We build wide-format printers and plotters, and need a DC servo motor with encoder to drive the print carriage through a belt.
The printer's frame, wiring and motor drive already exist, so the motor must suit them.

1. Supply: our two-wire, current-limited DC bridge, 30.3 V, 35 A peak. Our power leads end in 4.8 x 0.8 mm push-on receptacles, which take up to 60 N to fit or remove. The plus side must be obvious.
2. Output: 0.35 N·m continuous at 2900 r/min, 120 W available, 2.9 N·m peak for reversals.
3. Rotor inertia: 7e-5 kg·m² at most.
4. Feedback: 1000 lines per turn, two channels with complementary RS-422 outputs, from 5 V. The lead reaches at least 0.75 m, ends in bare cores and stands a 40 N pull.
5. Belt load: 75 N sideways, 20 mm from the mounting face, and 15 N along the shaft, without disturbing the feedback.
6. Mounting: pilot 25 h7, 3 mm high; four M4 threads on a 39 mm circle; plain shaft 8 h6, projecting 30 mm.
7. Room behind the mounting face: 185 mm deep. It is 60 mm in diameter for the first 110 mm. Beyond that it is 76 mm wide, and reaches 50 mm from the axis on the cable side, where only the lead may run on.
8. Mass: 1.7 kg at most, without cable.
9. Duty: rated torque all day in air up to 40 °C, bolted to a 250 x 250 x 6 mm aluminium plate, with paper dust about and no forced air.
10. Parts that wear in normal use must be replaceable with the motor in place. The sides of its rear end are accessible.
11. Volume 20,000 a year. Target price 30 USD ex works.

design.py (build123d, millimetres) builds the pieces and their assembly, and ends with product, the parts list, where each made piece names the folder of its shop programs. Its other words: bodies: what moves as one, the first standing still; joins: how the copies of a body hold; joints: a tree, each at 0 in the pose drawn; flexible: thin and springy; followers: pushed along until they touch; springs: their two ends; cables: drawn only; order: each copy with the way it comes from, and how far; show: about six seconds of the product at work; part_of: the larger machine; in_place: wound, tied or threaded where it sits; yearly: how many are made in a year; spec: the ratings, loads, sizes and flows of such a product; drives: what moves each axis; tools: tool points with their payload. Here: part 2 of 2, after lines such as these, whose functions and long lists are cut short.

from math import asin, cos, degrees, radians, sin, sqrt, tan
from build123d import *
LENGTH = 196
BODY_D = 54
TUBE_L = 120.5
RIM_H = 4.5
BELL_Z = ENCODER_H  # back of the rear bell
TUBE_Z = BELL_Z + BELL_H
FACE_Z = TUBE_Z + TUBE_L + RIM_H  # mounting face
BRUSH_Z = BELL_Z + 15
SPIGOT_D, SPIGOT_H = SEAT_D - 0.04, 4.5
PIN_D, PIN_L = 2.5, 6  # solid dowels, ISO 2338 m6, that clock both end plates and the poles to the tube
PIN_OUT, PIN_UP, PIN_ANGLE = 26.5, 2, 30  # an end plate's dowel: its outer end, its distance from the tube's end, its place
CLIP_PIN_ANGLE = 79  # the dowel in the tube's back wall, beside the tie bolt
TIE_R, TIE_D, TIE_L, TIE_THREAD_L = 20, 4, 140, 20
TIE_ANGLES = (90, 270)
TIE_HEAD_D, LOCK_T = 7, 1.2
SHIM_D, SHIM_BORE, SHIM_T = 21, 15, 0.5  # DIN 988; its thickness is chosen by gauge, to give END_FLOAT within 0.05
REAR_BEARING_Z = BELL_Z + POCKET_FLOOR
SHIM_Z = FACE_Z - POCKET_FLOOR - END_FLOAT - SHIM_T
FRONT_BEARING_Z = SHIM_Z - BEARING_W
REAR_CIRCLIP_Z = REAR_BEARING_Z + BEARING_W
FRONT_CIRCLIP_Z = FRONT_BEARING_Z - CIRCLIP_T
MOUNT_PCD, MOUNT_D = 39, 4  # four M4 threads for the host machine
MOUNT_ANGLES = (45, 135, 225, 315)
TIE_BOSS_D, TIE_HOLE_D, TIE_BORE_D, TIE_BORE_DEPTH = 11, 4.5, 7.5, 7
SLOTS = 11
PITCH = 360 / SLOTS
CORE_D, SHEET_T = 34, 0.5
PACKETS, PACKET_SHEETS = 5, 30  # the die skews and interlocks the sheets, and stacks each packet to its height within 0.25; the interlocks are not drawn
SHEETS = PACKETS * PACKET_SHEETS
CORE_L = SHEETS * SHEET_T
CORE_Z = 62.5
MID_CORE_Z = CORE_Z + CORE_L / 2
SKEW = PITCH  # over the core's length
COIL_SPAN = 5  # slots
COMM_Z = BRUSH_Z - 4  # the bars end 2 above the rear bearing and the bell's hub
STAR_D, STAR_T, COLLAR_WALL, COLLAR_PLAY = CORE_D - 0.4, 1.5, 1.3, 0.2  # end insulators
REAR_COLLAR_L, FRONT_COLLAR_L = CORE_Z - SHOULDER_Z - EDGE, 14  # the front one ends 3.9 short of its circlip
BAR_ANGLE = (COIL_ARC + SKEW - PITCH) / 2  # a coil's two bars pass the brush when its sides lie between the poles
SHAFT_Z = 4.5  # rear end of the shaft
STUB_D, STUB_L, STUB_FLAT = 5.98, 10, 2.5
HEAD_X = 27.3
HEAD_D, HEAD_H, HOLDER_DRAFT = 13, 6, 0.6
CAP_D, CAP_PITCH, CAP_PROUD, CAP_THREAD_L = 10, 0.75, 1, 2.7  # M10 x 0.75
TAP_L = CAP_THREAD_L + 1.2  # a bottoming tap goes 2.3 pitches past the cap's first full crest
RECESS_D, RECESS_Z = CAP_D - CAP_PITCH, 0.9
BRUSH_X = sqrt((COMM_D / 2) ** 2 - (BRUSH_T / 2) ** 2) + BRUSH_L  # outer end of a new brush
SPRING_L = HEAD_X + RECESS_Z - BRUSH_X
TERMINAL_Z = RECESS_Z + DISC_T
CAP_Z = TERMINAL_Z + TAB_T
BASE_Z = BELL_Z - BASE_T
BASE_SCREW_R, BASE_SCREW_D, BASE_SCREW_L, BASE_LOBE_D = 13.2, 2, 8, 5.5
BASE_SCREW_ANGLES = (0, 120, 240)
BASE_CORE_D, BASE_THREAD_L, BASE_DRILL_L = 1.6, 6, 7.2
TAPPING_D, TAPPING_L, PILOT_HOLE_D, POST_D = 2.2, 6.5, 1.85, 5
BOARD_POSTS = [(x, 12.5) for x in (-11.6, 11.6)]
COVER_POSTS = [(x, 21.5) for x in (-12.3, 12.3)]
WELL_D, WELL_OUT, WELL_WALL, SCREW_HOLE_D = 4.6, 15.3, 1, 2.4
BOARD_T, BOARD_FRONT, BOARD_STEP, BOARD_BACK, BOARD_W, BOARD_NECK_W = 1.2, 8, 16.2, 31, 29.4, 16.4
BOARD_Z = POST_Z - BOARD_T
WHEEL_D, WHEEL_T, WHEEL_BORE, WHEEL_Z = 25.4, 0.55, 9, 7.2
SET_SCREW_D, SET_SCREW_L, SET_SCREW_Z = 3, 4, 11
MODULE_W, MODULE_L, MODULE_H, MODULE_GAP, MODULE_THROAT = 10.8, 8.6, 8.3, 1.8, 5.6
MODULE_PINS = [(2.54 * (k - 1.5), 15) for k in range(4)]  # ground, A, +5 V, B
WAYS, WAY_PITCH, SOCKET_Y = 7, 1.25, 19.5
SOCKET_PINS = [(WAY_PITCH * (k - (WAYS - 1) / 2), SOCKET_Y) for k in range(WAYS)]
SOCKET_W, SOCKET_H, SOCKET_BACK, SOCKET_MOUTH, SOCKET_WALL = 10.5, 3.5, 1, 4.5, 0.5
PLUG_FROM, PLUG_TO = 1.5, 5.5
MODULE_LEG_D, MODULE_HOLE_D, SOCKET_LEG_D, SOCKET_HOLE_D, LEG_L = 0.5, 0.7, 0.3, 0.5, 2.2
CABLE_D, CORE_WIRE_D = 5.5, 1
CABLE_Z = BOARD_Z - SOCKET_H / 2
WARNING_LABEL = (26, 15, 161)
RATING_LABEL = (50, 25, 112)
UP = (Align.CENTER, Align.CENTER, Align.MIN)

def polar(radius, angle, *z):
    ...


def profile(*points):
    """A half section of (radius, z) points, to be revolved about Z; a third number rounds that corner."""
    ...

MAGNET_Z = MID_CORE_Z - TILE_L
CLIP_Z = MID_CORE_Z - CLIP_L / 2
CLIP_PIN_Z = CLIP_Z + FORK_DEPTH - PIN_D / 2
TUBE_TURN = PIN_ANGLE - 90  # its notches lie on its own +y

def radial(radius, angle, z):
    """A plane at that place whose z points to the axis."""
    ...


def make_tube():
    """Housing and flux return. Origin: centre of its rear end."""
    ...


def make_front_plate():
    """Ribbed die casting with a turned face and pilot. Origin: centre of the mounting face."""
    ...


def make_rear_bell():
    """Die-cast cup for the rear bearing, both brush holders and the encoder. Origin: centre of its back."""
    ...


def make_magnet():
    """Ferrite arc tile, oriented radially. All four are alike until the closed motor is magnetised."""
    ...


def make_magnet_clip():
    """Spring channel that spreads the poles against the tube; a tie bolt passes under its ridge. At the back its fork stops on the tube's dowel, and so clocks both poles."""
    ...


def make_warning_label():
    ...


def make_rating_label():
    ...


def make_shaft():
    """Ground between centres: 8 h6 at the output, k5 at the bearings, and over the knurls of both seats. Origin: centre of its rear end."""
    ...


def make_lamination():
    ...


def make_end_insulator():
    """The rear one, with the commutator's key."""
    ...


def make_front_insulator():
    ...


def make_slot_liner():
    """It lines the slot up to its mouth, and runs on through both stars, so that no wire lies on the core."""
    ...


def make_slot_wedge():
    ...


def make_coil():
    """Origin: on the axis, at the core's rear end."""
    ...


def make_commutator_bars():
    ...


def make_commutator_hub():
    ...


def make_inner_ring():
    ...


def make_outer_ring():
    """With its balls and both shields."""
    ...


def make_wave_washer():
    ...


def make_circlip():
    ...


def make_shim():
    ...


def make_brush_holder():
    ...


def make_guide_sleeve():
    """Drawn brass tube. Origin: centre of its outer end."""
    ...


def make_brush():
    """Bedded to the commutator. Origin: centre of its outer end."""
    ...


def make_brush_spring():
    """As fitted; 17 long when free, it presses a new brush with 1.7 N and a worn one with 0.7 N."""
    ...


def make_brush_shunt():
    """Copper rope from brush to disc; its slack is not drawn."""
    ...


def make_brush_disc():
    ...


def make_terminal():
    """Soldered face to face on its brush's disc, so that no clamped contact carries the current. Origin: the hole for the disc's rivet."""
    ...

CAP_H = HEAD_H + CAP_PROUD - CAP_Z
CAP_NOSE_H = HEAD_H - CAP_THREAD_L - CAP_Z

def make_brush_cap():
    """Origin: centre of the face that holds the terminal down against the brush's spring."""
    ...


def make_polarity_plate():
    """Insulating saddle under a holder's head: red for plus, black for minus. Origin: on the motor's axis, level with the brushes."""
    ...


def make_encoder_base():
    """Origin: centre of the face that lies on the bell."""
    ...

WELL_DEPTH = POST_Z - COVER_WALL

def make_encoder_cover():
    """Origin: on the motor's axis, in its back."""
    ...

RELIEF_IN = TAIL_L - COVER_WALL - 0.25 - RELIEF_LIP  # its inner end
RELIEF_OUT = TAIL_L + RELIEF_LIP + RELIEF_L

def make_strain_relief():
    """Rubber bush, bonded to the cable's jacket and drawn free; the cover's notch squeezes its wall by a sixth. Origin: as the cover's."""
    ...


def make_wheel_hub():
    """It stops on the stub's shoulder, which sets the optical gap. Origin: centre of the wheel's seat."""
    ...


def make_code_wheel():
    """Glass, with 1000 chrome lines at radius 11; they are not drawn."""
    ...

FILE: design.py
def make_encoder_board():
    """Line driver on top; module and socket hang below. Origin: on the motor's axis, in its underside."""
    half = [(BOARD_W / 2, BOARD_FRONT), (BOARD_W / 2, BOARD_STEP), (BOARD_NECK_W / 2, BOARD_STEP), (BOARD_NECK_W / 2, BOARD_BACK)]
    with BuildPart() as board:
        with BuildSketch() as outline:
            Polygon(*half, *[(-x, y) for x, y in reversed(half)], align=None)
            fillet(outline.vertices(), 1)
            with Locations(BOARD_POSTS):
                Circle(SCREW_HOLE_D / 2, mode=Mode.SUBTRACT)
            with Locations(MODULE_PINS):
                Circle(MODULE_HOLE_D / 2, mode=Mode.SUBTRACT)
            with Locations(SOCKET_PINS):
                Circle(SOCKET_HOLE_D / 2, mode=Mode.SUBTRACT)
        extrude(amount=BOARD_T)
    return board.part


def make_optical_module():
    """Emitter and detector straddle the wheel's rim. Origin: as the board's."""
    front = (Align.CENTER, Align.MIN, Align.MAX)
    with BuildPart() as module:
        with Locations((0, BOARD_FRONT, 0)):
            Box(MODULE_W, MODULE_L, MODULE_H, align=front)
        chamfer(module.faces().sort_by(Axis.Z)[0].edges(), 0.6)
        with Locations((0, BOARD_FRONT, WHEEL_Z - BOARD_Z + (MODULE_GAP - WHEEL_T) / 2)):
            Box(MODULE_W, MODULE_THROAT, MODULE_GAP, align=front, mode=Mode.SUBTRACT)
        with Locations(MODULE_PINS):
            Cylinder(MODULE_LEG_D / 2, LEG_L, align=UP)
    return module.part


def plug_section(play):
    """The plug's outline with its two keys, at the inner end of the socket's cavity."""
    wide, high = SOCKET_W - 2 * SOCKET_WALL + 2 * play, SOCKET_H - 2 * SOCKET_WALL + 2 * play
    with BuildSketch(Plane.XZ.offset(-SOCKET_Y - PLUG_FROM)) as section:
        with Locations((0, -SOCKET_H / 2)):
            Rectangle(wide, high)
        chamfer(section.vertices().group_by(Axis.Y)[0], 0.6)
    return section.sketch


def make_socket():
    """Seven ways at 1.25, side entry. Origin: as the board's."""
    mouth = plug_section(0)
    with BuildPart() as socket:
        with Locations((0, SOCKET_Y - SOCKET_BACK, 0)):
            Box(SOCKET_W, SOCKET_BACK + SOCKET_MOUTH, SOCKET_H, align=(Align.CENTER, Align.MIN, Align.MAX))
        extrude(mouth, amount=-SOCKET_MOUTH, mode=Mode.SUBTRACT)
        with Locations(SOCKET_PINS):
            Cylinder(SOCKET_LEG_D / 2, LEG_L, align=UP)
    return socket.part


def make_plug():
    """Keyed and held by friction; crimped on the cable's cores. Origin: as the board's."""
    section = plug_section(0.015)
    with BuildPart() as plug:
        extrude(section, amount=PLUG_FROM - PLUG_TO)
    return plug.part


# ================================================================ fasteners
def cap_screw(d, length, head_d, key):
    """ISO 4762."""
    with BuildPart() as screw:
        revolve(profile((0, -length), (0.38 * d, -length), (d / 2, 0.12 * d - length), (d / 2, 0), (head_d / 2, 0), (head_d / 2, 0.9 * d), (0.45 * head_d, d), (0, d)), Axis.Z)
        with BuildSketch(Plane.XY.offset(d)):
            RegularPolygon(key / 2, 6, major_radius=False)
        extrude(amount=-0.55 * d, mode=Mode.SUBTRACT)
    return screw.part


def make_tie_bolt():
    return cap_screw(TIE_D, TIE_L, TIE_HEAD_D, 3)


def make_base_screw():
    return cap_screw(BASE_SCREW_D, BASE_SCREW_L, 3.8, 1.5)


def make_tapping_screw():
    r = TAPPING_D / 2
    with BuildPart() as screw:
        revolve(profile((0, -TAPPING_L), (0.2, -TAPPING_L), (r, 0.8 * TAPPING_D - TAPPING_L), (r, 0), (2.1, 0), (2.1, 1.1), (1.4, 1.8), (0, 1.8)), Axis.Z)
        with BuildSketch(Plane.XY.offset(1.8)):
            Rectangle(2.2, 0.5)
            Rectangle(0.5, 2.2)
        extrude(amount=-1, mode=Mode.SUBTRACT)
    return screw.part


def make_set_screw():
    r = SET_SCREW_D / 2
    with BuildPart() as screw:
        revolve(profile((0, -SET_SCREW_L), (r - 0.35, -SET_SCREW_L), (r, 0.35 - SET_SCREW_L), (r, 0), (0, 0)), Axis.Z)
        with BuildSketch():
            RegularPolygon(0.75, 6, major_radius=False)
        extrude(amount=-1.2, mode=Mode.SUBTRACT)
    return screw.part


def make_lock_washer():
    with BuildPart() as washer:
        Cylinder(TIE_HEAD_D / 2, LOCK_T, align=UP)
        Cylinder(TIE_HEAD_D / 2 - LOCK_T, LOCK_T, align=UP, mode=Mode.SUBTRACT)
        with Locations(Location((TIE_HEAD_D / 2, 0, LOCK_T / 2), (30, 0, 0))):
            Box(TIE_HEAD_D / 2, 0.25, 4 * LOCK_T, mode=Mode.SUBTRACT)
    return washer.part


def make_dowel():
    """ISO 2338."""
    with BuildPart() as pin:
        Cylinder(PIN_D / 2, PIN_L, align=UP)
        chamfer(pin.edges().filter_by(GeomType.CIRCLE), PIN_D / 10)
    return pin.part


# ================================================================ assembly
FLIP = Rot(180, 0, 0)
HOLDERS = [Location((side * HEAD_X, 0, BRUSH_Z), (0, side * 90, 0)) for side in (-1, 1)]  # plus on the left, minus on the right; both tabs point back
TIES = [Pos(polar(TIE_R, a, BELL_Z + TIE_BORE_DEPTH - LOCK_T)) for a in TIE_ANGLES]
EACH_SLOT = [Location((0, 0, CORE_Z), (0, 0, k * PITCH)) for k in range(SLOTS)]
DOWELS = [radial(PIN_OUT, PIN_ANGLE, TUBE_Z + PIN_UP), radial(PIN_OUT, PIN_ANGLE, TUBE_Z + TUBE_L - PIN_UP), radial(BODY_D / 2, CLIP_PIN_ANGLE, CLIP_PIN_Z)]  # bell, front plate, tube

if __name__ == "__main__":
    lamination, dowel, liner, wedge, coil = make_lamination(), make_dowel(), make_slot_liner(), make_slot_wedge(), make_coil()
    magnet, clip, circlip, inner_ring, outer_ring = make_magnet(), make_magnet_clip(), make_circlip(), make_inner_ring(), make_outer_ring()
    holder, sleeve, terminal, cap, saddle = make_brush_holder(), make_guide_sleeve(), make_terminal(), make_brush_cap(), make_polarity_plate()
    brush, spring, shunt, disc = make_brush(), make_brush_spring(), make_brush_shunt(), make_brush_disc()
    tie_bolt, lock_washer, base_screw, tapping_screw = make_tie_bolt(), make_lock_washer(), make_base_screw(), make_tapping_screw()
    assembly = Compound(children=[
        Location((0, 0, TUBE_Z), (0, 0, TUBE_TURN)) * make_tube(),  # Tube-1
        Pos(0, 0, FACE_Z) * make_front_plate(),  # Front plate-1
        Pos(0, 0, BELL_Z) * make_rear_bell(),  # Rear bell-1
        *[at.location * dowel for at in DOWELS],  # Dowel
        *[Location((0, 0, z), (0, 0, a)) * magnet for a in (0, 180) for z in (MAGNET_Z, MID_CORE_Z)],  # Magnet
        *[Location((0, 0, CLIP_Z), (0, 0, a - 90)) * clip for a in TIE_ANGLES],  # Magnet clip
        *[at * lock_washer for at in TIES],  # Lock washer
        *[at * FLIP * tie_bolt for at in TIES],  # Tie bolt
        Pos(0, 0, WARNING_LABEL[2]) * make_warning_label(),  # Warning label-1
        Pos(0, 0, RATING_LABEL[2]) * make_rating_label(),  # Rating label-1
        Pos(0, 0, SHAFT_Z) * make_shaft(),  # Shaft-1
        *[Location((0, 0, CORE_Z + k * SHEET_T), (0, 0, SKEW * (k + 0.5) / SHEETS)) * lamination for k in range(SHEETS)],  # Lamination
        Pos(0, 0, CORE_Z) * FLIP * make_end_insulator(),  # End insulator-1
        Location((0, 0, CORE_Z + CORE_L), (0, 0, SKEW)) * make_front_insulator(),  # Front insulator-1
        *[at * liner for at in EACH_SLOT],  # Slot liner
        *[at * coil for at in EACH_SLOT],  # Coil
        *[at * wedge for at in EACH_SLOT],  # Slot wedge
        Location((0, 0, COMM_Z), (0, 0, BAR_ANGLE)) * make_commutator_hub(),  # Commutator hub-1
        Location((0, 0, COMM_Z), (0, 0, BAR_ANGLE)) * make_commutator_bars(),  # Commutator bars-1
        *[Pos(0, 0, z) * circlip for z in (REAR_CIRCLIP_Z, FRONT_CIRCLIP_Z)],  # Circlip
        Pos(0, 0, SHIM_Z) * make_shim(),  # Shim-1
        *[Pos(0, 0, z) * inner_ring for z in (REAR_BEARING_Z, FRONT_BEARING_Z)],  # Bearing inner ring
        *[Pos(0, 0, z) * outer_ring for z in (REAR_BEARING_Z, FRONT_BEARING_Z)],  # Bearing outer ring
        Pos(0, 0, SHIM_Z + SHIM_T) * make_wave_washer(),  # Wave washer-1
        Location((0, 0, BRUSH_Z), (0, 0, 180)) * saddle,  # Plus plate-1
        Pos(0, 0, BRUSH_Z) * saddle,  # Minus plate-1
        *[at * holder for at in HOLDERS],  # Brush holder
        *[at * Pos(0, 0, RECESS_Z) * sleeve for at in HOLDERS],  # Guide sleeve
        *[at * Pos(0, 0, RECESS_Z - SPRING_L) * brush for at in HOLDERS],  # Brush
        *[at * Pos(0, 0, RECESS_Z - SPRING_L) * spring for at in HOLDERS],  # Brush spring
        *[at * Pos(0, 0, RECESS_Z - SPRING_L) * shunt for at in HOLDERS],  # Brush shunt
        *[at * Pos(0, 0, RECESS_Z) * disc for at in HOLDERS],  # Brush disc
        *[at * Pos(0, 0, TERMINAL_Z) * terminal for at in HOLDERS],  # Terminal
        *[at * Pos(0, 0, CAP_Z) * cap for at in HOLDERS],  # Brush cap
        Pos(0, 0, BELL_Z) * make_encoder_base(),  # Encoder base-1
        *[Pos(polar(BASE_SCREW_R, a, BASE_Z)) * FLIP * base_screw for a in BASE_SCREW_ANGLES],  # Base screw
        Pos(0, 0, WHEEL_Z) * make_wheel_hub(),  # Wheel hub-1
        Pos(0, 0, WHEEL_Z) * make_code_wheel(),  # Code wheel-1
        Location((STUB_FLAT + SET_SCREW_L, 0, SET_SCREW_Z), (0, 90, 0)) * make_set_screw(),  # Set screw-1
        Pos(0, 0, BOARD_Z) * make_encoder_board(),  # Encoder board-1
        Pos(0, 0, BOARD_Z) * make_optical_module(),  # Optical module-1
        Pos(0, 0, BOARD_Z) * make_socket(),  # Socket-1
        Pos(0, 0, BOARD_Z) * make_plug(),  # Plug-1
        *[Pos(x, y, BOARD_Z) * FLIP * tapping_screw for x, y in BOARD_POSTS],  # Board screw
        Pos(0, 0, 0) * make_strain_relief(),  # Strain relief-1
        Pos(0, 0, 0) * make_encoder_cover(),  # Encoder cover-1
        *[Pos(x, y, WELL_DEPTH) * FLIP * tapping_screw for x, y in COVER_POSTS],  # Cover screw
    ])


# ================================================================ the product
def copies(name, count):
    return [f"{name}-{k + 1}" for k in range(count)]


def put(names, way, travel, **more):
    return {"put": names if isinstance(names, list) else [names], "from": way, "travel": travel, **more}


def thread(d, pitch, start, end, male=False):
    return {"male": male, "d": d, "pitch": pitch, "from": list(start), "to": list(end)}


def lead(d, colour, points, first=None, last=None):
    """A cable on the stator; at each point it heads from the point before to the one after."""
    spots = [Vector(p) for p in points]
    ways = [(b - p).normalized() + (p - a).normalized() for a, p, b in zip(spots, spots[1:], spots[2:])]
    ways = [Vector(first or spots[1] - spots[0]), *ways, Vector(last or spots[-1] - spots[-2])]
    return {"d": d, "finish": colour, "through": [["stator", list(p), list(w.normalized())] for p, w in zip(spots, ways)]}


FRONT, REAR, BACK = [0, 0, 1], [0, 0, -1], [0, 1, 0]
SIDES = [(1, [-1, 0, 0], "plus"), (2, [1, 0, 0], "minus")]
LYING = CABLE_D / 2
JACKET = [(0, RELIEF_IN, CABLE_Z), (0, RELIEF_OUT + 1, CABLE_Z), (8, 62, 5), (28, 79, LYING), (43, 99, LYING), (55, 118, LYING), (60, 136, LYING), (53, 151, LYING), (38, 158, LYING),
          (20, 161, LYING), (4, 171, LYING), (-8, 192, LYING), (-16, 240, LYING), (-18, 295, LYING), (-16, 318, LYING), (-9, 334, LYING), (6, 340, LYING), (21, 334, LYING), (29, 318, LYING),
          (32, 295, LYING), (33, 260, LYING), (30, 205, 5), (20, 160, 9), (-2, 123, 5), (-32, 98, LYING), (-46, 76, LYING), (-50, 56, LYING), (-44, 42, 3), (-31, 37, 5), (-17, 41, 11), (0, 49, 15.5), (29, 54, 5), (48, 71, LYING), (67, 84, LYING), (86, 96, LYING)]
CORES = ["white plastic", "red plastic", "black plastic", "blue plastic", "green plastic", "yellow plastic", "tinned copper"]  # by way: ground, +5 V, A+, A-, B-, B+, screen
LAY = [(-1.4, 0), (-0.7, 1.2), (-0.7, -1.2), (0, 0), (0.7, -1.2), (0.7, 1.2), (1.4, 0)]  # across and up, in the jacket
FREE_ENDS = [[(95, 105, 2.8), (104, 114, 2.8), (107, 131, 2.5), (113, 148, 2)], [(97, 101, 3.5), (106, 111, 4), (109, 129, 3.5), (116, 146, 3)],
             [(93, 107, 1.5), (102, 117, 1.3), (105, 132, 1), (110, 147, 1)], [(94, 105, 1.5), (103, 115, 1.5), (107, 131, 1), (117, 150, 1)],
             [(96, 104, 1.5), (105, 114, 1.3), (108, 130, 1.2), (116, 148, 1.5)], [(95, 103, 4), (104, 113, 4.2), (106, 130, 4), (112, 148, 3.5)],
             [(88, 101, 6), (92, 103, 11), (97, 101, 7), (102, 101, 3), (106, 104, 3)]]
END_WAY = Vector(JACKET[-1]) - Vector(JACKET[-2])
END_ACROSS = END_WAY.cross(Vector(0, 0, 1)).normalized()
BRUSH_UNIT = "motor carbon brush 5 x 7 x 12, copper-graphite, 6 A, with spring and cap"
COMMUTATOR = "hook commutator, 11 bars, 20 x 8 x 14, with end flange and notched boss"
ROTOR = ["Shaft-1", *copies("Lamination", SHEETS), "End insulator-1", "Front insulator-1", *copies("Slot liner", SLOTS), *copies("Coil", SLOTS), *copies("Slot wedge", SLOTS),
         "Commutator hub-1", "Commutator bars-1", *copies("Circlip", 2), *copies("Bearing inner ring", 2), "Wheel hub-1", "Code wheel-1", "Set screw-1"]
STACKS = [copies("Lamination", SHEETS)[k * PACKET_SHEETS:(k + 1) * PACKET_SHEETS] for k in range(PACKETS)]
ALONG_SLOT = {"lead": CORE_L * 360 / SKEW, "at": [0, 0, 0]}

product = {
    "name": "DC servo motor with encoder",
    "yearly": 20000,
    "part_of": "wide-format printer",
    "pieces": {
        "Tube": {"folder": "tube", "material": "mild steel S235", "finish": "#1c1d20 paint"},
        "Front plate": {"folder": "front_plate", "material": "aluminium A380", "finish": "aluminium",
                        "threads": [thread(MOUNT_D, 0.7, polar(r, a, 0), polar(r, a, -RIM_H - SPIGOT_H)) for r, angles in ((MOUNT_PCD / 2, MOUNT_ANGLES), (TIE_R, TIE_ANGLES)) for a in angles]},
        "Rear bell": {"folder": "rear_bell", "material": "aluminium A380", "finish": "cast aluminium",
                      "threads": [thread(BASE_SCREW_D, 0.4, polar(BASE_SCREW_R, a, 0), polar(BASE_SCREW_R, a, BASE_THREAD_L)) for a in BASE_SCREW_ANGLES]},
        "Dowel": {"bought": f"ISO2338 {PIN_D}x{PIN_L}"},
        "Magnet": {"bought": "ferrite arc tile Y30H-2, 46 x 35 x 40, 135 degrees, 0.40 T, 320 kA/m, supplied unmagnetised", "material": "strontium ferrite", "finish": "dark grey", "grams": 51},
        "Magnet clip": {"folder": "magnet_clip", "material": "spring steel", "finish": "steel", "flexible": True},
        "Lock washer": {"bought": "spring lock washer M4, DIN 7980, square section, 4.1 x 7 x 1.2", "material": "zinc steel", "finish": "zinc steel", "grams": 0.19},
        "Tie bolt": {"bought": f"through bolt M{TIE_D} x {TIE_L}, socket head, class 8.8", "material": "zinc steel", "finish": "zinc steel", "grams": 14.8,
                     "threads": [thread(TIE_D, 0.7, (0, 0, TIE_THREAD_L - TIE_L), (0, 0, -TIE_L), male=True)]},
        "Warning label": {"bought": "self-adhesive polyester label 26 x 15", "material": "PET", "finish": "#e4e4e0 plastic", "grams": 0.05, "flexible": True},
        "Rating label": {"bought": "self-adhesive polyester label 50 x 25", "material": "PET", "finish": "#e4e4e0 plastic", "grams": 0.17, "flexible": True},
        "Shaft": {"folder": "shaft", "material": "steel C45", "finish": "steel"},
        "Lamination": {"folder": "lamination", "material": "electrical steel M400-50A", "finish": "steel"},
        "End insulator": {"folder": "end_insulator", "material": "PA6-GF30", "finish": "ivory plastic"},
        "Front insulator": {"folder": "front_insulator", "material": "PA6-GF30", "finish": "ivory plastic"},
        "Slot liner": {"bought": "creased aramid slot paper 0.2, class H, 78 long", "material": "aramid paper", "finish": "white plastic", "grams": 0.3, "flexible": True},
        "Coil": {"bought": "enamelled copper wire 0.63, grade 1, class H, 4.9 m for a coil of 20 turns", "material": "copper", "finish": "copper", "grams": 13.6},
        "Slot wedge": {"bought": "aramid slot wedge strip 5 x 0.25, class H, 75 long", "material": "aramid paper", "finish": "#7a2a1c plastic", "grams": 0.1, "flexible": True},
        "Commutator hub": {"bought": COMMUTATOR, "material": "bakelite", "finish": "brown plastic", "grams": 4},
        "Commutator bars": {"bought": COMMUTATOR, "material": "copper", "finish": "copper", "grams": 14},
        "Circlip": {"bought": "shaft circlip DIN 471 8 x 0.8, groove 7.6 x 0.9", "material": "spring steel", "finish": "blackened spring steel", "grams": 0.24, "flexible": True},
        "Shim": {"bought": "shim ring 15 x 21 x 0.5, steel, DIN 988", "material": "steel strip, cold rolled", "finish": "steel", "grams": 0.67},
        "Bearing inner ring": {"bought": "BEARING 608"},
        "Bearing outer ring": {"bought": "BEARING 608"},
        "Wave washer": {"bought": "wave spring washer 18.6 x 15.3 x 0.25, 1.9 high when free, 25 N at 1", "material": "spring steel", "finish": "bright steel", "grams": 0.17, "flexible": True},
        "Plus plate": {"folder": "polarity_plate", "material": "PA6-GF30 V0", "finish": "#b8200f plastic"},
        "Minus plate": {"folder": "polarity_plate", "material": "PA6-GF30 V0", "finish": "black plastic"},
        "Brush holder": {"folder": "brush_holder", "material": "bakelite", "finish": "black plastic",
                         "threads": [thread(CAP_D, CAP_PITCH, (0, 0, HEAD_H), (0, 0, HEAD_H - TAP_L))]},
        "Guide sleeve": {"folder": "guide_sleeve", "material": "brass C260", "finish": "brass"},
        "Brush": {"bought": BRUSH_UNIT, "material": "carbon graphite", "finish": "black", "grams": 1.3},
        "Brush spring": {"bought": BRUSH_UNIT, "material": "spring steel", "finish": "steel", "grams": 0.05, "flexible": True},
        "Brush shunt": {"bought": BRUSH_UNIT, "material": "copper rope", "finish": "copper", "grams": 0.05},
        "Brush disc": {"bought": BRUSH_UNIT, "material": "brass", "finish": "brass", "grams": 0.3},
        "Terminal": {"folder": "terminal", "material": "brass C260", "finish": "brass"},
        "Brush cap": {"folder": "brush_cap", "material": "bakelite", "finish": "black plastic",
                      "threads": [thread(CAP_D, CAP_PITCH, (0, 0, CAP_H), (0, 0, CAP_NOSE_H), male=True)]},
        "Encoder base": {"folder": "encoder_base", "material": "PBT-GF30", "finish": "black plastic"},
        "Base screw": {"bought": f"ISO4762 M{BASE_SCREW_D}x{BASE_SCREW_L}"},
        "Wheel hub": {"folder": "wheel_hub", "material": "aluminium 6061-T6", "finish": "aluminium"},
        "Code wheel": {"bought": "code wheel, chrome on glass, 1000 lines at radius 11, 25.4 x 9 x 0.55", "material": "glass", "finish": "clear", "grams": 0.6},
        "Set screw": {"bought": f"ISO4026 M{SET_SCREW_D}x{SET_SCREW_L}"},
        "Encoder board": {"folder": "encoder_board", "material": "FR4", "finish": "green plastic"},
        "Optical module": {"bought": "transmissive optical encoder module, 2 channels, 1000 lines at radius 11, 5 V 20 mA, 100 kHz, rated to 115 C", "material": "PC", "finish": "black plastic", "grams": 1},
        "Socket": {"bought": "wire-to-board header, 7 ways at 1.25, side entry, 1 A", "material": "PA6", "finish": "ivory plastic", "grams": 0.3},
        "Plug": {"bought": "keyed crimp plug, 7 ways at 1.25, 1 A, on the encoder cable", "material": "PA6", "finish": "white plastic", "grams": 0.2},
        "Board screw": {"bought": f"TAPPING {TAPPING_D}x{TAPPING_L}"},
        "Strain relief": {"folder": "strain_relief", "material": "rubber EPDM", "finish": "black rubber"},
        "Encoder cover": {"folder": "encoder_cover", "material": "PC-ABS", "finish": "black plastic"},
        "Cover screw": {"bought": f"TAPPING {TAPPING_D}x{TAPPING_L}"},
    },
    "bodies": {"stator": ["Tube-1"], "armature": ROTOR, "plus brush": ["Brush-1"], "minus brush": ["Brush-2"]},
    "joins": [
        ["Dowel-1", "Rear bell-1", "press"], ["Dowel-2", "Front plate-1", "press"], ["Dowel-3", "Tube-1", "press"],
        *[[magnet, "Tube-1", "glue"] for magnet in copies("Magnet", 4)],
        *[[clip, "Magnet-1", "glue"] for clip in copies("Magnet clip", 2)],  # sprung in while the tiles' epoxy is wet, and set in it
        ["Warning label-1", "Tube-1", "glue"], ["Rating label-1", "Tube-1", "glue"],
        *[[piece, "Shaft-1", "press"] for piece in (*copies("Lamination", SHEETS), "Commutator hub-1", *copies("Bearing inner ring", 2))],
        # The winding traps stars, liners and wedges, and its varnish bonds them all into one
        ["End insulator-1", "Lamination-1", "glue"], ["Front insulator-1", f"Lamination-{SHEETS}", "glue"],
        *[[f"Slot liner-{(k + COIL_SPAN) % SLOTS + 1}", f"Coil-{k + 1}", "glue"] for k in range(SLOTS)],
        *[[f"Slot wedge-{k + 1}", f"Coil-{k + 1}", "glue"] for k in range(SLOTS)],
        *[[coil, "Commutator bars-1", "weld"] for coil in copies("Coil", SLOTS)],  # each hook is pressed shut and fused on its wires; it is drawn open
        *[[f"Brush holder-{k}", other, how] for k in (1, 2) for other, how in (("Rear bell-1", "glue"), (f"Guide sleeve-{k}", "overmould"))],
        *[[f"Terminal-{k}", f"Brush disc-{k}", "solder"] for k in (1, 2)],
        ["Code wheel-1", "Wheel hub-1", "glue"],
        ["Optical module-1", "Encoder board-1", "solder"], ["Socket-1", "Encoder board-1", "solder"],
        ["Plug-1", "Socket-1", "press"],  # a friction lock that fingers undo
    ],
    # A brush moves inward only as it wears, by 6 in its life; it is drawn new, and its shunt stays on the stator
    "joints": [{"name": "shaft", "type": "hinge", "on": "stator", "moves": "armature", "at": [0, 0, FACE_Z], "axis": [0, 0, 1]},
               *[{"name": f"{pole} brush", "type": "slide", "on": "stator", "moves": f"{pole} brush", "at": [out[0] * BRUSH_X, 0, BRUSH_Z], "axis": [-out[0], 0, 0], "range": [-1, 6]} for _, out, pole in SIDES]],
    "followers": [{"joint": f"{pole} brush", "between": [f"Brush-{k}", "Commutator bars-1"], "toward": 1} for k, _, pole in SIDES],
    "springs": [{"copy": f"Brush spring-{k}", "from": ["stator", [out[0] * (BRUSH_X + SPRING_L), 0, BRUSH_Z]], "to": [f"{pole} brush", [out[0] * BRUSH_X, 0, BRUSH_Z]]} for k, out, pole in SIDES],
    # 440 conductors in 1.2 mWb give 0.084 N m/A, and 54 m of wire in two paths 0.83 ohm with the brushes.
    # Cold, on 30.3 V, it gives 0.35 N m at 4.6 A and 3010 r/min, and runs 3400 r/min unloaded.
    # The rated torque lasts on a 250 x 250 x 6 aluminium plate in air of 25 C: with the case at 80 C the ferrite gives 0.076 N m/A, and it takes 5.1 A through 1.15 ohm,
    # runs 3070 r/min and has its winding at 125 C, under a limit of 155 C. That limit just allows the rated torque in air of 40 C, and 0.28 N m with no plate; the host's drive keeps to it.
    "drives": [{"joint": "shaft", "by": ["Magnet-1", "Coil-1"], "rated": 0.35, "peak": 2.9, "speed": 2900 * 6, "brake": False}],
    "tools": [{"on": "Shaft-1", "at": [0, 0, FACE_Z + 20], "payload_kg": 1.5}],

    # Motor rail: 30.3 V (36 V at most), 4.6 A rated (5.1 A hot), 35 A peak, from the host's current-limited PWM bridge. The host's leads push onto the two tabs:
    #   Terminal-1 (red plate), disc, shunt, Brush-1, bars, coils, Brush-2, shunt, disc, Terminal-2. The host's stop button cuts that bridge; there is no brake or fan.
    # Encoder rail: 5 V, 0.1 A, from the host's drive on the red and white cores, through plug and socket to the optical module and the line driver (rated to 125 C),
    #   which sends A on black and blue, and B on yellow and green, to the drive's RS-422 inputs.
    # Sense: plus on Terminal-1 turns the shaft clockwise, seen from its output end, and A then leads B.
    "cables": [
        lead(CABLE_D, "black rubber", JACKET, BACK),
        *[lead(CORE_WIRE_D, colour, [(x, SOCKET_Y + PLUG_TO, CABLE_Z), (u, RELIEF_IN, CABLE_Z + v), (u, RELIEF_OUT, CABLE_Z + v)], BACK, BACK) for colour, (x, _), (u, v) in zip(CORES, SOCKET_PINS, LAY)],
        *[lead(CORE_WIRE_D, colour, [Vector(JACKET[-1]) + END_ACROSS * u + Vector(0, 0, v), *end], END_WAY) for colour, end, (u, v) in zip(CORES, FREE_ENDS, LAY)],
    ],
    # The tie bolts, the base screws and the set screw go in with thread-locker.
    "order": [
        *[{"group": f"packet {k + 1}", "steps": [{"put": stack[:1]}, *[put(sheet, FRONT, 2) for sheet in stack[1:]]]} for k, stack in enumerate(STACKS)],
        {"group": "armature", "steps": [
            {"put": ["Shaft-1"]},
            # the oiled shaft stands on its rear shoulder, and the packets are pressed home one by one along a helical blade in one slot
            *[put(f"@packet {k + 1}", FRONT, LENGTH - CORE_Z) for k in range(PACKETS)],
            put("End insulator-1", REAR, CORE_Z), put("Front insulator-1", FRONT, CORE_Z),
            *[put(liner, FRONT, CORE_L + 2 * STAR_T, **ALONG_SLOT) for liner in copies("Slot liner", SLOTS)],
            put(["Commutator hub-1", "Commutator bars-1"], REAR, CORE_Z),
            *[{"put": [coil], "in_place": "wound"} for coil in copies("Coil", SLOTS)],
            *[put(wedge, FRONT, CORE_L + FRONT_COLLAR_L, **ALONG_SLOT) for wedge in copies("Slot wedge", SLOTS)],
            # here the armature is varnished, its commutator skimmed, and it is balanced with putty, which is not drawn
            put("Circlip-1", REAR, 30), put("Circlip-2", FRONT, 45),
            put(["Bearing inner ring-1", "Bearing outer ring-1"], REAR, 30), put(["Bearing inner ring-2", "Bearing outer ring-2"], FRONT, 45)]},
        {"group": "field", "steps": [
            {"put": ["Tube-1"]}, put("Dowel-3", polar(1, CLIP_PIN_ANGLE, 0), PIN_L + 2),
            *[put(f"Magnet-{k}", FRONT, TUBE_L) for k in (1, 3, 2, 4)], *[put(clip, FRONT, 90) for clip in copies("Magnet clip", 2)]]},
        {"group": "wheel", "steps": [{"put": ["Wheel hub-1"]}, put("Code wheel-1", REAR, 5)]},
        {"group": "board", "steps": [{"put": ["Encoder board-1"]}, put(["Optical module-1", "Socket-1"], REAR, 5)]},
        *[{"group": f"{pole} holder", "steps": [{"put": [f"Guide sleeve-{k}"]}, put(f"Brush holder-{k}", out, 20)]} for k, out, pole in SIDES],
        {"group": "bell", "steps": [
            {"put": ["Rear bell-1"]}, put("Dowel-1", polar(1, PIN_ANGLE, 0), PIN_L),
            *[step for _, out, pole in SIDES for step in (put(f"{pole.title()} plate-1", out, 10), put(f"@{pole} holder", out, 20))]]},
        *[{"group": f"{pole} brush set", "steps": [{"put": [f"Brush-{k}", f"Brush spring-{k}", f"Brush shunt-{k}", f"Brush disc-{k}"]}, put(f"Terminal-{k}", out, 3)]} for k, out, pole in SIDES],
        # The motor is built on its mounting face, in a nest: washer and shim lie centred in the front pocket, and the tie bolts hang plumb into their funnels.
        {"put": ["Front plate-1"]},
        put("Dowel-2", polar(1, PIN_ANGLE, 0), PIN_L),
        put("Wave washer-1", REAR, 15), put("Shim-1", REAR, 15),
        put("@armature", REAR, 45),
        put("@field", REAR, TUBE_Z + TUBE_L),  # not yet magnetised, so it pulls neither core nor bolts aside
        put("@bell", REAR, 45),
        put(copies("Lock washer", 2), REAR, 10),
        put(copies("Tie bolt", 2), REAR, TIE_L + 10),
        # Here the closed motor is magnetised, by one pulse along the brushes' axis in a yoke that the holders clock:
        # Magnet-3 and -4, on the red side, then show a north pole to the armature, and Magnet-1 and -2 a south pole.
        # One gripper holds each brush set down by its tab while the other starts the cap.
        *[step for k, out, pole in SIDES for step in (put(f"@{pole} brush set", out, 30), put(f"Brush cap-{k}", out, 10))],
        put("Encoder base-1", REAR, 20),
        put(copies("Base screw", 3), REAR, 20),
        put("@wheel", REAR, 15),
        put("Set screw-1", [1, 0, 0], 15),
        {"put": ["@board"], "path": [[0, 5.5, 0], [0, 0, -15]]},
        put(copies("Board screw", 2), REAR, 15),
        put("Plug-1", BACK, 6),
        put("Strain relief-1", REAR, 20),
        put("Encoder cover-1", REAR, 20),
        put(copies("Cover screw", 2), REAR, 20),
        put(["Warning label-1", "Rating label-1"], [0, -1, 0], 15),
    ],
    "show": [{"move": {"shaft": 90}, "seconds": 0.8}, {"move": {"shaft": 1080}, "seconds": 2.2}, {"move": {"shaft": -360}, "seconds": 2.2}, {"move": {"shaft": 0}, "seconds": 0.8}],
    "spec": {"size": [2 * (HEAD_X + HEAD_H + CAP_PROUD), None, LENGTH], "grams": 1340, "volts": 30.3, "watts": 120,
             "mates": [["Front plate-1", f"PCD {MOUNT_PCD}"], ["Front plate-1", f"M{MOUNT_D}"]],
             "loads": [{"joint": "shaft", "newton_metres": 2.9}, {"on": "Shaft-1", "newtons": 75, "way": [1, 0, 0], "at": [0, 0, FACE_Z + 20]}]},
}
